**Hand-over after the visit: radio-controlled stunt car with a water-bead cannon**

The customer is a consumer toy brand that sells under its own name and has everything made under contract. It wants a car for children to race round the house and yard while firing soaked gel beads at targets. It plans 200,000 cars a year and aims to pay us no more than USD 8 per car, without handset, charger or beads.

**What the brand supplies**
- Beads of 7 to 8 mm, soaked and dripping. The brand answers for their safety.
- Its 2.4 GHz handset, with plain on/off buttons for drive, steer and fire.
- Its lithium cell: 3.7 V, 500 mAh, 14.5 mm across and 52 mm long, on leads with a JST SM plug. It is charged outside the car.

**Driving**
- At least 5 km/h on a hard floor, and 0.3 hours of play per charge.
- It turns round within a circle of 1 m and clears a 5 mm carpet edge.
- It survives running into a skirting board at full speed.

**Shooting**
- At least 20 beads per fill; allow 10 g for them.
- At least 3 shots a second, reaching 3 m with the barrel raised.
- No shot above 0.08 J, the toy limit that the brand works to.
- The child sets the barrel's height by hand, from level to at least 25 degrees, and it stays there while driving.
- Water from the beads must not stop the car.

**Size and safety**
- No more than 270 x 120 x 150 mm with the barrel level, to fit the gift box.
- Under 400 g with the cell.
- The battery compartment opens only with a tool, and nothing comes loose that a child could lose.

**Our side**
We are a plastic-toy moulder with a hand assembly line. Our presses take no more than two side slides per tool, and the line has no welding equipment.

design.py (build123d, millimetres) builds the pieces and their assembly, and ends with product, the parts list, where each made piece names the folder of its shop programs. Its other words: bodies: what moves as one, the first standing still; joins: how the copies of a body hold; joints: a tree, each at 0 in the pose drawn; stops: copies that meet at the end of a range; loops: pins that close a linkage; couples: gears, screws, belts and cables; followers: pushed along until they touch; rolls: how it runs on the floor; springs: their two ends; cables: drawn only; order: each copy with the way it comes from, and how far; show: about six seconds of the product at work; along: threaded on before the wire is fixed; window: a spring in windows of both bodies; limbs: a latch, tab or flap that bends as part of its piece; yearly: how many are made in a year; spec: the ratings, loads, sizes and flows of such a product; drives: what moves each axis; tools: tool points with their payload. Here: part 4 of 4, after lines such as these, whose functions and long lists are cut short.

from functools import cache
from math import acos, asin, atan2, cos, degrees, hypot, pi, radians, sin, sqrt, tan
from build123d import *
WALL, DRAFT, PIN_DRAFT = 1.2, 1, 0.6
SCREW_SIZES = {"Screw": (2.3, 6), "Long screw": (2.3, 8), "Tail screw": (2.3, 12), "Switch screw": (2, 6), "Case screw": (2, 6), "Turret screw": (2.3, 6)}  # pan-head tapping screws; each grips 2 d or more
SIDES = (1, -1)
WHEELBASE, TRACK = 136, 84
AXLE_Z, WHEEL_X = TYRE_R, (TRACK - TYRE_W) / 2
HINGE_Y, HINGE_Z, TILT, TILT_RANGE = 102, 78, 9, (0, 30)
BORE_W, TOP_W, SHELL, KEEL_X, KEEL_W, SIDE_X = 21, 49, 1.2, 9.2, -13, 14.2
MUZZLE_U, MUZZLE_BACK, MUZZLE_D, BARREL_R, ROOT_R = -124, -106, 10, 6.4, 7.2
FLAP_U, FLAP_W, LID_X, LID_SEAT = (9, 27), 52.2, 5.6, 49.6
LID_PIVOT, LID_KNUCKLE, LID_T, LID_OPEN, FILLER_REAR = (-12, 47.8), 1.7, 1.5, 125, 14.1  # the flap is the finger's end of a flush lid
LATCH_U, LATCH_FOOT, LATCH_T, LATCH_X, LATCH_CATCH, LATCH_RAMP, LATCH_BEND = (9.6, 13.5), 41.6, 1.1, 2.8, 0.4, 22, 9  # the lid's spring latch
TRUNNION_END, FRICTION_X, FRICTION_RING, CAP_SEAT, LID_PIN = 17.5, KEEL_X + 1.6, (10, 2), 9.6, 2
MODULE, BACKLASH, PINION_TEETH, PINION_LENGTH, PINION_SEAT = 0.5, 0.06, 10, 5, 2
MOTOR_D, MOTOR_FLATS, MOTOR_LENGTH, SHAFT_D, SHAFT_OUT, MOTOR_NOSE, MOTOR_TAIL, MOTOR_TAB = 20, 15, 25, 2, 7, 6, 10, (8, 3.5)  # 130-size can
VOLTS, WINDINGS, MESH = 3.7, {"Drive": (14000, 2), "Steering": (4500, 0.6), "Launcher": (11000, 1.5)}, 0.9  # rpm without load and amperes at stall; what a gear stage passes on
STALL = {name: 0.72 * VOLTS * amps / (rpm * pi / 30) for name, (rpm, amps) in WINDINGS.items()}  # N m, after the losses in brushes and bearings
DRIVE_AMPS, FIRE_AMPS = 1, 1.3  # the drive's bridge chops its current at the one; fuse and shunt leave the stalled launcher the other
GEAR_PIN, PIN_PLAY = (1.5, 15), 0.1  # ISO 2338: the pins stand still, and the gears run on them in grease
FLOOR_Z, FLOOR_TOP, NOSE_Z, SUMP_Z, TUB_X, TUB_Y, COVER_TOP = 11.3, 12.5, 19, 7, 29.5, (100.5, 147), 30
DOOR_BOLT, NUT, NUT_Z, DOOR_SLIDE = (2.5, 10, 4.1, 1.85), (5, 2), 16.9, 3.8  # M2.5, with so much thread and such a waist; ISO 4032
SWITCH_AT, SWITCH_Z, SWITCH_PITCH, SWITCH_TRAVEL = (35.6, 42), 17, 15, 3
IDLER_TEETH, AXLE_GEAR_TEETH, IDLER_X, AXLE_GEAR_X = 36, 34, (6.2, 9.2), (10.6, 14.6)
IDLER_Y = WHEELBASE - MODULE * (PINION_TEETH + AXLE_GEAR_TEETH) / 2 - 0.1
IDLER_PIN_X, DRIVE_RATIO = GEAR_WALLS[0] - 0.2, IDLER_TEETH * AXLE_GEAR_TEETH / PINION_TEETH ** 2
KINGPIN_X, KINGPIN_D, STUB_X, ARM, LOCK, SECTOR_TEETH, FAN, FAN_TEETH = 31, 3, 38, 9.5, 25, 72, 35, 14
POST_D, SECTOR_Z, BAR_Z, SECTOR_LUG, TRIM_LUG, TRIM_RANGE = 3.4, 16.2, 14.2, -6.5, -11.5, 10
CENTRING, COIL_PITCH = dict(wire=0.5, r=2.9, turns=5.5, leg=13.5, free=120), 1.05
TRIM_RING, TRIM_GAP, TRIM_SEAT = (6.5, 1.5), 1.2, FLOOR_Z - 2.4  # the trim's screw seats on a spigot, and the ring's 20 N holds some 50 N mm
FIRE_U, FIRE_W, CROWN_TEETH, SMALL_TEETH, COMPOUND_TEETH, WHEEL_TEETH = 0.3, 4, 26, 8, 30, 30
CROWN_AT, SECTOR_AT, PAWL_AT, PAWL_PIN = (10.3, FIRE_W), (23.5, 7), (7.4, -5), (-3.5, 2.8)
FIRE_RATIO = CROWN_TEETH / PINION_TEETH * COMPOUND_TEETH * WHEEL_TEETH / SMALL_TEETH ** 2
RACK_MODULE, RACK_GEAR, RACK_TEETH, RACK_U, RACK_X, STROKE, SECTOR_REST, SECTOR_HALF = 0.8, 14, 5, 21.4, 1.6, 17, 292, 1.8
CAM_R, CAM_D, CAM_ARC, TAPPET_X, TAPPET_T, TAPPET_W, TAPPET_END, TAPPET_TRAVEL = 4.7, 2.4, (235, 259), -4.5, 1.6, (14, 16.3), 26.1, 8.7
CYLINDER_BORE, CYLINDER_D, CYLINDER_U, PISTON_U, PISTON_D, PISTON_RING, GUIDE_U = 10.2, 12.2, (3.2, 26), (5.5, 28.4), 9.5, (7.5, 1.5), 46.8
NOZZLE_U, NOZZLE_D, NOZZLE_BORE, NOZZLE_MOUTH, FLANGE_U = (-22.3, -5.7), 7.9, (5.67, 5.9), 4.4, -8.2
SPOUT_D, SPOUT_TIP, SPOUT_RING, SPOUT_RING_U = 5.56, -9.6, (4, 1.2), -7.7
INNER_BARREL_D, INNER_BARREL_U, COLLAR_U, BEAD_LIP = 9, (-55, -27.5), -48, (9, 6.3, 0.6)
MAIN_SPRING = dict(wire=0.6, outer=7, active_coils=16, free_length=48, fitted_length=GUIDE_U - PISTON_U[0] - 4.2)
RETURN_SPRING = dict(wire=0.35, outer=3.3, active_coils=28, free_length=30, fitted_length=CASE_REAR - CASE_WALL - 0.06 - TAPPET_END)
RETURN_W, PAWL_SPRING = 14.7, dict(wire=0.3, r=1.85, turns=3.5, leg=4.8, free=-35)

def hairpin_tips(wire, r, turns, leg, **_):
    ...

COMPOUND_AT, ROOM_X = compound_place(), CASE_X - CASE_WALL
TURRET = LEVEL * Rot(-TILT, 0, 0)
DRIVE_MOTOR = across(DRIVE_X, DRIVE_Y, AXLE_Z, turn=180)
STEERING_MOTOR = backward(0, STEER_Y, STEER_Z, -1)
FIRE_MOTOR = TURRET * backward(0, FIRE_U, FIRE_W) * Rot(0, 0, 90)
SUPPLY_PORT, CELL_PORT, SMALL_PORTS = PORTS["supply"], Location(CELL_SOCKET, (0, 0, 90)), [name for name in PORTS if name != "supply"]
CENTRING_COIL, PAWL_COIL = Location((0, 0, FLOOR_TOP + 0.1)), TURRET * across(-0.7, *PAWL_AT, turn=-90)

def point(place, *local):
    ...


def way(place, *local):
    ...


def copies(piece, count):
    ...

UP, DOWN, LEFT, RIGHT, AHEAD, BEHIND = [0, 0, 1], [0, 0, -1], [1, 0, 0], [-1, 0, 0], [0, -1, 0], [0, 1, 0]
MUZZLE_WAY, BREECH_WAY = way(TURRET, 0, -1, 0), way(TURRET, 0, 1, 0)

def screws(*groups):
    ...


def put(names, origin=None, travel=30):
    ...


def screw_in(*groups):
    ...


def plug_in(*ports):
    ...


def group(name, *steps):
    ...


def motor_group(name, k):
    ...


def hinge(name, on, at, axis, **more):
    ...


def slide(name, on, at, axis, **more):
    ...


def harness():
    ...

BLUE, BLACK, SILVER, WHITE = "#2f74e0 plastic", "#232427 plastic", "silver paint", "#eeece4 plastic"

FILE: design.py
MADE = [
    ("ABS", BLUE, ["Body", "Cage left", "Cage right", "Screen brace", "Rear frame", "Wing"]),
    ("ABS", BLACK, ["Chassis", "Battery door", "Gearbox cover", "Steering plate", "Trim lever", "Roof", "Interior"]),
    ("ABS", "#34363a plastic", ["Diffuser", "Pedestal left", "Pedestal right", "Turret left", "Turret right"]),
    ("ABS", "#2b313a plastic", ["Bumper", "Splitter"]),
    ("ABS", SILVER, ["Grille brow", "Grille bar", "Front rim", "Rear rim"]),
    ("ABS", WHITE, ["Case left", "Case right", "Feed tee", "Inner barrel"]),
    ("acetal (POM)", WHITE, ["Pinion", "Axle gear", "Compound gear", "Pawl", "Knuckle", "Cylinder", "Nozzle", "Tappet", "Spring guide"]),
    ("PA6", "#e6dfc4 plastic", ["Idler", "Crown gear", "Sector gear", "Steering sector", "Tie bar", "Piston"]),
    ("PP", WHITE, ["Hopper"]), ("PP", "#34363a plastic", ["Hopper lid"]), ("PC", "clear", ["Lens"]), ("TPE", "black rubber", ["Tyre"]), ("TPE", "#34363a plastic", ["Hinge cap"]), ("rubber NBR", "black rubber", ["Piston pad"]),
    ("silicone", "white rubber", ["Bead lip"]),
    ("cold-heading steel C10C", "nickel", ["Rear axle", "Wheel pin"]), ("FR4", "green plastic", ["Board"]),
    ("stainless spring steel 301", "stainless steel", ["Centring spring", "Pawl spring"]), ("stainless steel 304", "stainless steel", ["Main spring", "Return spring"])]
MOTOR_NAMES = {name: f"130-size brushed DC motor {VOLTS} V, {rpm} rpm, stall {amps} A, knurled shaft {SHAFT_OUT} long, with 100 nF" for name, (rpm, amps) in WINDINGS.items()}
SWITCH_NAME = "slide switch with silver contacts, 3 A at 6 V DC, with detent, ears 15 apart"
BOUGHT = {
    **{f"{name} {part}": {"bought": text, "finish": finish, "grams": grams} for name, text in MOTOR_NAMES.items() for part, finish, grams in (("motor", "zinc steel", 11), ("rotor", "copper", 5))},
    "Cell": {"bought": "14500 lithium-ion cell 3.7 V 500 mAh with protection board, thermistor and lead", "finish": "#2f9be0 plastic", "grams": 19},
    "Switch": {"bought": SWITCH_NAME, "finish": "zinc steel", "grams": 1.2}, "Switch knob": {"bought": SWITCH_NAME, "finish": "red plastic", "grams": 0.1},
    "Socket": {"bought": "JST PH socket, 2 poles, 2 A, keyed", "finish": WHITE, "grams": 0.15}, "Plug": {"bought": "JST PHR-2 plug, 2 A, keyed", "finish": WHITE, "grams": 0.1},
    "Supply socket": {"bought": "JST XH socket, 2 poles, 3 A, keyed", "finish": WHITE, "grams": 0.35}, "Supply plug": {"bought": "JST XHP-2 plug, 3 A, keyed", "finish": WHITE, "grams": 0.2},
    "Cell socket": {"bought": "JST SMR-02V wire-to-wire socket, 3 A, keyed", "finish": BLACK, "grams": 0.6}, "Cell plug": {"bought": "JST SMP-02V wire-to-wire plug, 3 A, keyed, with latch", "finish": BLACK, "grams": 0.4},
    "Lamp": {"bought": "LED 3", "finish": "#8fe3ff plastic"},
    **{name: {"bought": "ORING {}x{} silicone 40 Shore A, greased".format(*size), "material": "silicone"} for name, size in (("Piston ring", PISTON_RING), ("Spout ring", SPOUT_RING))},
    "Friction ring": {"bought": "ORING {}x{}".format(*FRICTION_RING)}, "Trim ring": {"bought": "ORING {}x{}".format(*TRIM_RING)},
    "Door screw": {"bought": "captive pan-head screw M{}x{}, waisted".format(*DOOR_BOLT), "finish": "zinc steel", "grams": 0.5,
                   "threads": [{"male": True, "d": DOOR_BOLT[0], "pitch": 0.45, "from": [0, 0, DOOR_BOLT[2] - DOOR_BOLT[1]], "to": [0, 0, -DOOR_BOLT[1]]}]},
    "Door nut": {"bought": f"ISO4032 M{DOOR_BOLT[0]}"},
    "Washer": {"bought": "ISO7089 M2.5"}, "Gear pin": {"bought": "ISO2338 {}x{}".format(*GEAR_PIN)},
    **{name: {"bought": "TAPPING {}x{}".format(*size), "finish": "blackened steel"} for name, size in SCREW_SIZES.items()}}
for name in ("Case screw", "Switch screw", "Turret screw", "Gear pin"):  # the beads wet the launcher; the switch takes the same screw as its case
    BOUGHT[name] = {"bought": BOUGHT[name]["bought"] + " stainless A2", "finish": "stainless steel"}
PIECES = {name: {"folder": name.lower().replace(" ", "_"), "material": material, "finish": finish} for material, finish, names in MADE for name in names} | BOUGHT
for name in ("Centring spring", "Pawl spring"):
    PIECES[name]["flexible"] = True
for name in ("Front rim", "Rear rim"):  # moulded black; only the face is sprayed
    PIECES[name]["inside"] = BLACK
BOARD_SOCKETS = [*copies("Socket", len(SMALL_PORTS)), "Supply socket-1"]

product = {
    "name": "RC stunt car with water-bead cannon",
    "yearly": 200000,
    "pieces": PIECES,
    "bodies": {
        "frame": ["Chassis-1"],
        "rear axle": ["Rear axle-1", "Axle gear-1", "Rear rim-1", "Rear rim-2", "Tyre-3", "Tyre-4"],
        "idler": ["Idler-1"], "drive rotor": ["Drive rotor-1", "Pinion-1"],
        "steering": ["Steering sector-1"], "steering rotor": ["Steering rotor-1", "Pinion-2"], "tie bar": ["Tie bar-1"], "trim": ["Trim lever-1"],
        "left kingpin": ["Knuckle-1", "Wheel pin-1"], "right kingpin": ["Knuckle-2", "Wheel pin-2"],
        "left wheel": ["Front rim-1", "Tyre-1"], "right wheel": ["Front rim-2", "Tyre-2"], "switch": ["Switch knob-1"],
        "turret": ["Turret left-1", "Turret right-1", "Hopper-1", "Feed tee-1", "Bead lip-1", "Inner barrel-1", "Case left-1", "Case right-1", "Launcher motor-1", "Cylinder-1", "Spout ring-1", "Piston pad-1", "Spring guide-1",
                   "Main spring-1", "Return spring-1", "Pawl spring-1", *copies("Gear pin", 3), *copies("Washer", 2), *screws("hinge", "case", "shell", "lugs")],
        "lid": ["Hopper lid-1"], "sector gear": ["Sector gear-1"], "compound gear": ["Compound gear-1"], "crown gear": ["Crown gear-1"],
        "launcher rotor": ["Launcher rotor-1", "Pinion-3"], "pawl": ["Pawl-1"], "piston": ["Piston-1", "Piston ring-1"], "nozzle": ["Nozzle-1", "Tappet-1"]},
    "joins": [
        *[[f"Tyre-{k + 1}", rim_name, "snap"] for k, rim_name in enumerate(copies("Front rim", 2) + copies("Rear rim", 2))],
        *[[name, "Rear axle-1", "press"] for name in ("Axle gear-1", "Rear rim-1", "Rear rim-2")],
        *[[f"Pinion-{k + 1}", f"{name} rotor-1", "press"] for k, name in enumerate(MOTOR_NAMES)],
        *[join for k, hand in ((1, "left"), (2, "right")) for join in (
            [f"Wheel pin-{k}", f"Knuckle-{k}", "press"], [f"Hinge cap-{k}", f"Pedestal {hand}-1", "press"], [f"Lens-{k}", "Bumper-1", "glue"], [f"Lamp-{k}", f"Lens-{k}", "glue"],
            [f"Cage {hand}-1", "Body-1", "glue"], [f"Cage {hand}-1", "Roof-1", "glue"])],
        ["Screen brace-1", "Body-1", "glue"], ["Grille brow-1", "Bumper-1", "glue"], ["Grille bar-1", "Bumper-1", "glue"], ["Wing-1", "Rear frame-1", "glue"],
        ["Inner barrel-1", "Feed tee-1", "glue"], ["Piston pad-1", "Cylinder-1", "press"],
        *[[name, "Case right-1", "press"] for name in copies("Gear pin", 3)], ["Door nut-1", "Chassis-1", "press"],
        *[[name, "Board-1", "solder"] for name in BOARD_SOCKETS],
        # The plugs are held by their own locks, and part by hand
        *[[name.replace("Socket", "Plug").replace("socket", "plug"), name, "press"] for name in (*BOARD_SOCKETS, "Cell socket-1")]],
    "joints": [
        hinge("rear axle", "frame", (0, WHEELBASE, AXLE_Z), LEFT), hinge("idler", "frame", (11, IDLER_Y, AXLE_Z), LEFT), hinge("drive rotor", "frame", point(DRIVE_MOTOR, 0, 0, 0), LEFT),
        hinge("steering", "frame", (0, 0, AXLE_Z), UP, range=[-LOCK, LOCK]), hinge("steering rotor", "frame", point(STEERING_MOTOR, 0, 0, 0), BEHIND),
        hinge("left kingpin", "frame", (KINGPIN_X, 0, AXLE_Z), UP), hinge("right kingpin", "frame", (-KINGPIN_X, 0, AXLE_Z), UP),
        hinge("tie bar", "left kingpin", (KINGPIN_X, ARM, AXLE_Z), UP),
        hinge("left wheel", "left kingpin", (TRACK / 2, 0, AXLE_Z), LEFT), hinge("right wheel", "right kingpin", (-TRACK / 2, 0, AXLE_Z), LEFT),
        hinge("trim", "frame", (0, 0, FLOOR_Z - WALL / 2), UP, range=[-TRIM_RANGE, TRIM_RANGE], holds_by=["Trim ring-1", "Trim lever-1"]),
        slide("switch", "frame", (*SWITCH_AT, SWITCH_Z + 2), BEHIND, range=[0, SWITCH_TRAVEL], holds_by=["Switch knob-1", "Switch-1"]),
        hinge("turret", "frame", (0, HINGE_Y, HINGE_Z), RIGHT, range=[angle - TILT for angle in TILT_RANGE], holds_by=["Friction ring-1", "Turret left-1"]),
        hinge("lid", "turret", point(TURRET, 0, *LID_PIVOT), LEFT, range=[0, LID_OPEN], after={"latch": LATCH_BEND}, holds_by=["Hopper lid-1", "Turret left-1"]),
        hinge("sector gear", "turret", point(TURRET, 0, *SECTOR_AT), RIGHT), hinge("compound gear", "turret", point(TURRET, 0, *COMPOUND_AT), RIGHT),
        hinge("crown gear", "turret", point(TURRET, 0, *CROWN_AT), RIGHT), hinge("launcher rotor", "turret", point(FIRE_MOTOR, 0, 0, 0), BREECH_WAY),
        hinge("pawl", "turret", point(TURRET, 0, *PAWL_AT), LEFT, range=[-1, 12]),
        slide("piston", "turret", point(TURRET, 0, 0, BORE_W), BREECH_WAY, range=[0, STROKE]),
        slide("nozzle", "turret", point(TURRET, 0, FLANGE_U, BORE_W), BREECH_WAY, range=[0, TAPPET_TRAVEL])],
    "limbs": [{"name": "latch", "of": "Hopper lid-1", "box": [[-LATCH_X - 0.2, sum(LATCH_U) / 2, LATCH_FOOT - 0.2], [LATCH_X + 0.2, FILLER_REAR + LATCH_CATCH + 0.2, LID_SEAT - 0.2]],
               "at": point(TURRET, 0, sum(LATCH_U) / 2, LATCH_FOOT + LATCH_T / 2), "axis": LEFT, "range": [0, LATCH_BEND]}],  # the whole U bends, pushed back by its ramps
    "loops": [{"between": ["tie bar", "right kingpin"], "at": [-KINGPIN_X, ARM, AXLE_Z], "axis": UP},
              {"between": ["tie bar", "steering"], "type": "slot", "along": BEHIND, "at": [0, ARM, BAR_Z + 0.9], "axis": UP}],
    "couples": [
        {"follows": "idler", "drive": "rear axle", "ratio": -AXLE_GEAR_TEETH / PINION_TEETH, "between": ["Idler-1", "Axle gear-1"]},
        {"follows": "drive rotor", "drive": "idler", "ratio": -IDLER_TEETH / PINION_TEETH, "between": ["Pinion-1", "Idler-1"]},
        {"follows": "steering rotor", "drive": "steering", "ratio": SECTOR_TEETH / PINION_TEETH, "between": ["Pinion-2", "Steering sector-1"]},
        {"follows": "compound gear", "drive": "sector gear", "ratio": -WHEEL_TEETH / SMALL_TEETH, "between": ["Compound gear-1", "Sector gear-1"]},
        {"follows": "crown gear", "drive": "compound gear", "ratio": -COMPOUND_TEETH / SMALL_TEETH, "between": ["Crown gear-1", "Compound gear-1"]},
        {"follows": "launcher rotor", "drive": "crown gear", "ratio": CROWN_TEETH / PINION_TEETH, "between": ["Pinion-3", "Crown gear-1"]}],
    "followers": [{"joint": "piston", "between": ["Piston-1", "Sector gear-1"], "toward": -1}, {"joint": "nozzle", "between": ["Tappet-1", "Sector gear-1"], "toward": -1},
                  {"joint": "pawl", "between": ["Pawl-1", "Crown gear-1"], "toward": -1}],
    "stops": [*[{"joint": "steering", "at": s * LOCK, "between": ["Steering sector-1", "Chassis-1"]} for s in SIDES],
              *[{"joint": "trim", "at": s * TRIM_RANGE, "between": ["Trim lever-1", "Chassis-1"]} for s in SIDES],
              *[{"joint": "switch", "at": at, "between": ["Switch knob-1", "Switch-1"]} for at in (0, SWITCH_TRAVEL)],
              *[{"joint": "turret", "at": angle - TILT, "between": ["Turret left-1", "Pedestal left-1"]} for angle in TILT_RANGE],
              *[{"joint": "lid", "at": at, "between": ["Hopper lid-1", "Turret left-1"]} for at in (0, LID_OPEN)],
              {"joint": "piston", "at": 0, "between": ["Piston-1", "Piston pad-1"]}, {"joint": "nozzle", "at": 0, "between": ["Nozzle-1", "Feed tee-1"]}],
    "springs": [
        {"copy": "Main spring-1", "from": ["turret", point(TURRET, 0, GUIDE_U, BORE_W)], "to": ["piston", point(TURRET, 0, GUIDE_U - MAIN_SPRING["fitted_length"], BORE_W)]},
        {"copy": "Return spring-1", "from": ["turret", point(TURRET, TAPPET_X, TAPPET_END + RETURN_SPRING["fitted_length"], RETURN_W)], "to": ["nozzle", point(TURRET, TAPPET_X, TAPPET_END, RETURN_W)]},
        {"copy": "Pawl spring-1", "from": ["turret", point(PAWL_COIL, *hairpin_tips(**PAWL_SPRING)[0])], "to": ["pawl", point(PAWL_COIL, *hairpin_tips(**PAWL_SPRING)[1])]},
        {"copy": "Centring spring-1", "from": ["trim", point(CENTRING_COIL, *hairpin_tips(**CENTRING | {"leg": -TRIM_LUG})[0])], "to": ["steering", point(CENTRING_COIL, *hairpin_tips(**CENTRING | {"leg": -SECTOR_LUG})[1])], "window": True}],
    # Only the rear axle is driven
    "rolls": {"along": AHEAD, "wheels": [["left wheel", "Tyre-1"], ["right wheel", "Tyre-2"], ["rear axle", "Tyre-3", "Tyre-4"]], "driven_by": "rear axle"},
    # Peak: the motor's stall torque on 3.7 V through the gears, as far as the board lets it (1 N at the tyres). Rated: a quarter of the stall, for the steering, which stalls at full lock, 0.8.
    # Steering asks 0.016 N m at full lock. Cocking asks 0.047 at its end, and 0.022 in the mean of squares over a shot
    "drives": [{"joint": joint, "by": [f"{name} motor-1", f"{name} rotor-1"], "rated": round(share * STALL[name] * gain, 3), "peak": round(most * STALL[name] * gain, 3), "speed": speed, "brake": False}
               for joint, name, gain, share, most, speed in (("rear axle", "Drive", DRIVE_RATIO * MESH ** 2, 0.25, DRIVE_AMPS / WINDINGS["Drive"][1], 5000),
                                                             ("steering", "Steering", SECTOR_TEETH / PINION_TEETH * MESH, 0.8, 1, 125), ("sector gear", "Launcher", FIRE_RATIO * MESH ** 3, 0.25, FIRE_AMPS / WINDINGS["Launcher"][1], 1500))],
    "tools": [{"on": "Turret left-1", "at": point(TURRET, 0, MUZZLE_U, BORE_W), "payload_kg": 0.01}],  # the payload is the beads, which lie in the hopper
    # Rails. VBAT: 3.7 V from the cell, 1.5 A with all at work and 2.9 A at most (a full cell, all three motors stalled), through the SM pair and the slide switch (which stops everything) to the XH socket J1; all 3 A, 22 AWG.
    #        +3V0: 3.0 V, 40 mA, from the regulator U4, for the radio U1 (white aerial wire) and the controller U2.
    # Drive motor, 0.4 A, chopped at 1 A by R6: H-bridge U3 B, J2, 26 AWG pair. Steering motor, 0.55 A: H-bridge U3 A, J3, 26 AWG pair. Each bridge bears 1.5 A.
    # Launcher motor, 0.6 A, 1.3 A stalled: resettable fuse F1, transistor Q1 with flyback diode D1 and shunt R7, J4, 26 AWG pair up the pedestal.
    #        By the shunt the controller cuts a jam off after 0.3 s, and ends a burst as the piston is let go, so that the spring rests slack.
    # Lamps: transistor Q2, R1 and R2, J5 and J6, 30 AWG pairs. There are no brakes or encoders; the controller stops the motors when the radio link is lost.
    "cables": harness(),
    "order": [
        put("Chassis-1"),
        motor_group("Drive", 0), motor_group("Steering", 1), motor_group("Launcher", 2),
        group("idler", put("Idler-1"), put("Gear pin-4", RIGHT, 20)), group("axle", put("Rear axle-1"), put("Axle gear-1", LEFT, 40)),
        group("gear train", put("@drive motor"), put("@idler", LEFT, 20), put("@axle", LEFT, 8)),
        put("@gear train", UP), put("Door nut-1", UP), put("Gearbox cover-1", UP), *screw_in("cover"),
        put("Trim ring-1", DOWN), put("Trim lever-1", DOWN), put("Washer-3", DOWN), *screw_in("trim"), put("Centring spring-1", UP), put("Tie bar-1", UP), put(copies("Knuckle", 2), UP), put("Steering sector-1", UP),
        put("@steering motor", UP), put("Steering plate-1", UP), *screw_in("kingpins", "hood"),
        *[step for k, rim_name in enumerate(copies("Front rim", 2) + copies("Rear rim", 2)) for out in [[SIDES[k % 2], 0, 0]] for step in (
            group(f"wheel {k + 1}", put(rim_name), put(f"Tyre-{k + 1}", [-out[0], 0, 0])), put(f"@wheel {k + 1}", out))],
        put("Wheel pin-1", LEFT), put("Wheel pin-2", RIGHT),
        put(["Switch-1", "Switch knob-1"], UP), *screw_in("switch"), put("Cell socket-1", DOWN),  # switch, cell socket and supply plug come as one loom, whose socket is first dropped through the bay's hatch
        group("receiver", put("Board-1"), put(BOARD_SOCKETS, UP)), put("@receiver", UP), *screw_in("board"),
        put("Supply plug-1", BEHIND, 7), *plug_in("drive", "steering"),
        group("piston", put("Piston-1"), put("Piston ring-1", MUZZLE_WAY, 6)),
        group("air pump", put("Cylinder-1"), put("Piston pad-1", BREECH_WAY), put("@piston", BREECH_WAY), put("Spout ring-1", MUZZLE_WAY, 6), put("Nozzle-1", MUZZLE_WAY), put("Main spring-1", BREECH_WAY, 40), put("Spring guide-1", BREECH_WAY)),
        group("breech", put("Feed tee-1"), put("Bead lip-1", MUZZLE_WAY), put("Inner barrel-1", MUZZLE_WAY)), group("air line", put("@air pump"), put("@breech", MUZZLE_WAY)),
        group("launcher", put("Case right-1"), put(copies("Gear pin", 3), LEFT), put("Tappet-1", LEFT), put("Return spring-1", LEFT), put("Pawl-1", LEFT), put("Pawl spring-1", LEFT), put("Crown gear-1", LEFT),
              put("@launcher motor", LEFT), put("@air line", LEFT), put("Sector gear-1", LEFT), put("Compound gear-1", LEFT), put("Case left-1", LEFT), *screw_in("lugs"), put("Hopper-1", way(TURRET, 0, 0, 1))),
        # The launcher's crimped leads are threaded through the left half before their plug's housing is clicked on
        group("cannon", put("Turret right-1"), put("@launcher", LEFT), put("Hopper lid-1", LEFT), put("Turret left-1", LEFT), *screw_in("shell", "case"),
              put("Friction ring-1", LEFT), put("Friction ring-2", RIGHT), put("Pedestal left-1", LEFT), put("Pedestal right-1", RIGHT), *screw_in("neck"),
              put("Washer-1", LEFT), put("Washer-2", RIGHT), *screw_in("hinge"), put("Hinge cap-1", LEFT), put("Hinge cap-2", RIGHT)),
        group("face", put("Bumper-1"), put("Grille brow-1", AHEAD), put("Grille bar-1", AHEAD), put(copies("Lens", 2), BEHIND), put(copies("Lamp", 2), BEHIND)),
        group("coachwork", put("Body-1"), put("@face", AHEAD), *screw_in("bumper"), put("Interior-1", DOWN, 60), *screw_in("interior"),
              put(["Cage left-1", "Cage right-1"], UP), put("Screen brace-1", UP), put("Roof-1", UP), put("@cannon", UP, 60), *screw_in("foot")),
        *plug_in("launcher", "left lamp", "right lamp"),  # the coachwork is held over the chassis for these, which the loops in their leads allow
        put("@coachwork", UP, 60), *screw_in("nose", "cabin"), put("Splitter-1", AHEAD), *screw_in("splitter"),
        group("tail", put("Rear frame-1"), put("Wing-1", UP), put("Diffuser-1", DOWN), *screw_in("frame")), put("@tail", BEHIND, 40), *screw_in("tail"),
        put("Cell-1", DOWN), put("Cell plug-1", RIGHT, 8), {"put": ["Battery door-1"], "path": [[0, DOOR_SLIDE, 0], [0, 0, -20]]}, put("Door screw-1", DOWN)],
    "show": [{"light": True, "seconds": 0.4}, {"move": {"rear axle": 540}, "seconds": 1.2}, {"move": {"steering": LOCK}, "seconds": 0.4}, {"move": {"steering": -LOCK}, "seconds": 0.6},
             {"move": {"steering": 0, "turret": TILT_RANGE[1] - TILT}, "seconds": 1}, {"move": {"sector gear": 720}, "seconds": 1.6, "steady": True}, {"move": {"turret": 0, "rear axle": 0}, "seconds": 1.2}],
    "spec": {"grams": 300, "size": [109, 240, 133], "volts": VOLTS, "run_hours": 0.3,
             "flows": [{"of": "air", "bar": 0.5, "in": point(TURRET, 0, CYLINDER_U[0], BORE_W), "out": point(TURRET, 0, INNER_BARREL_U[0] + 1, BORE_W), "bore": 1.9}]},
}
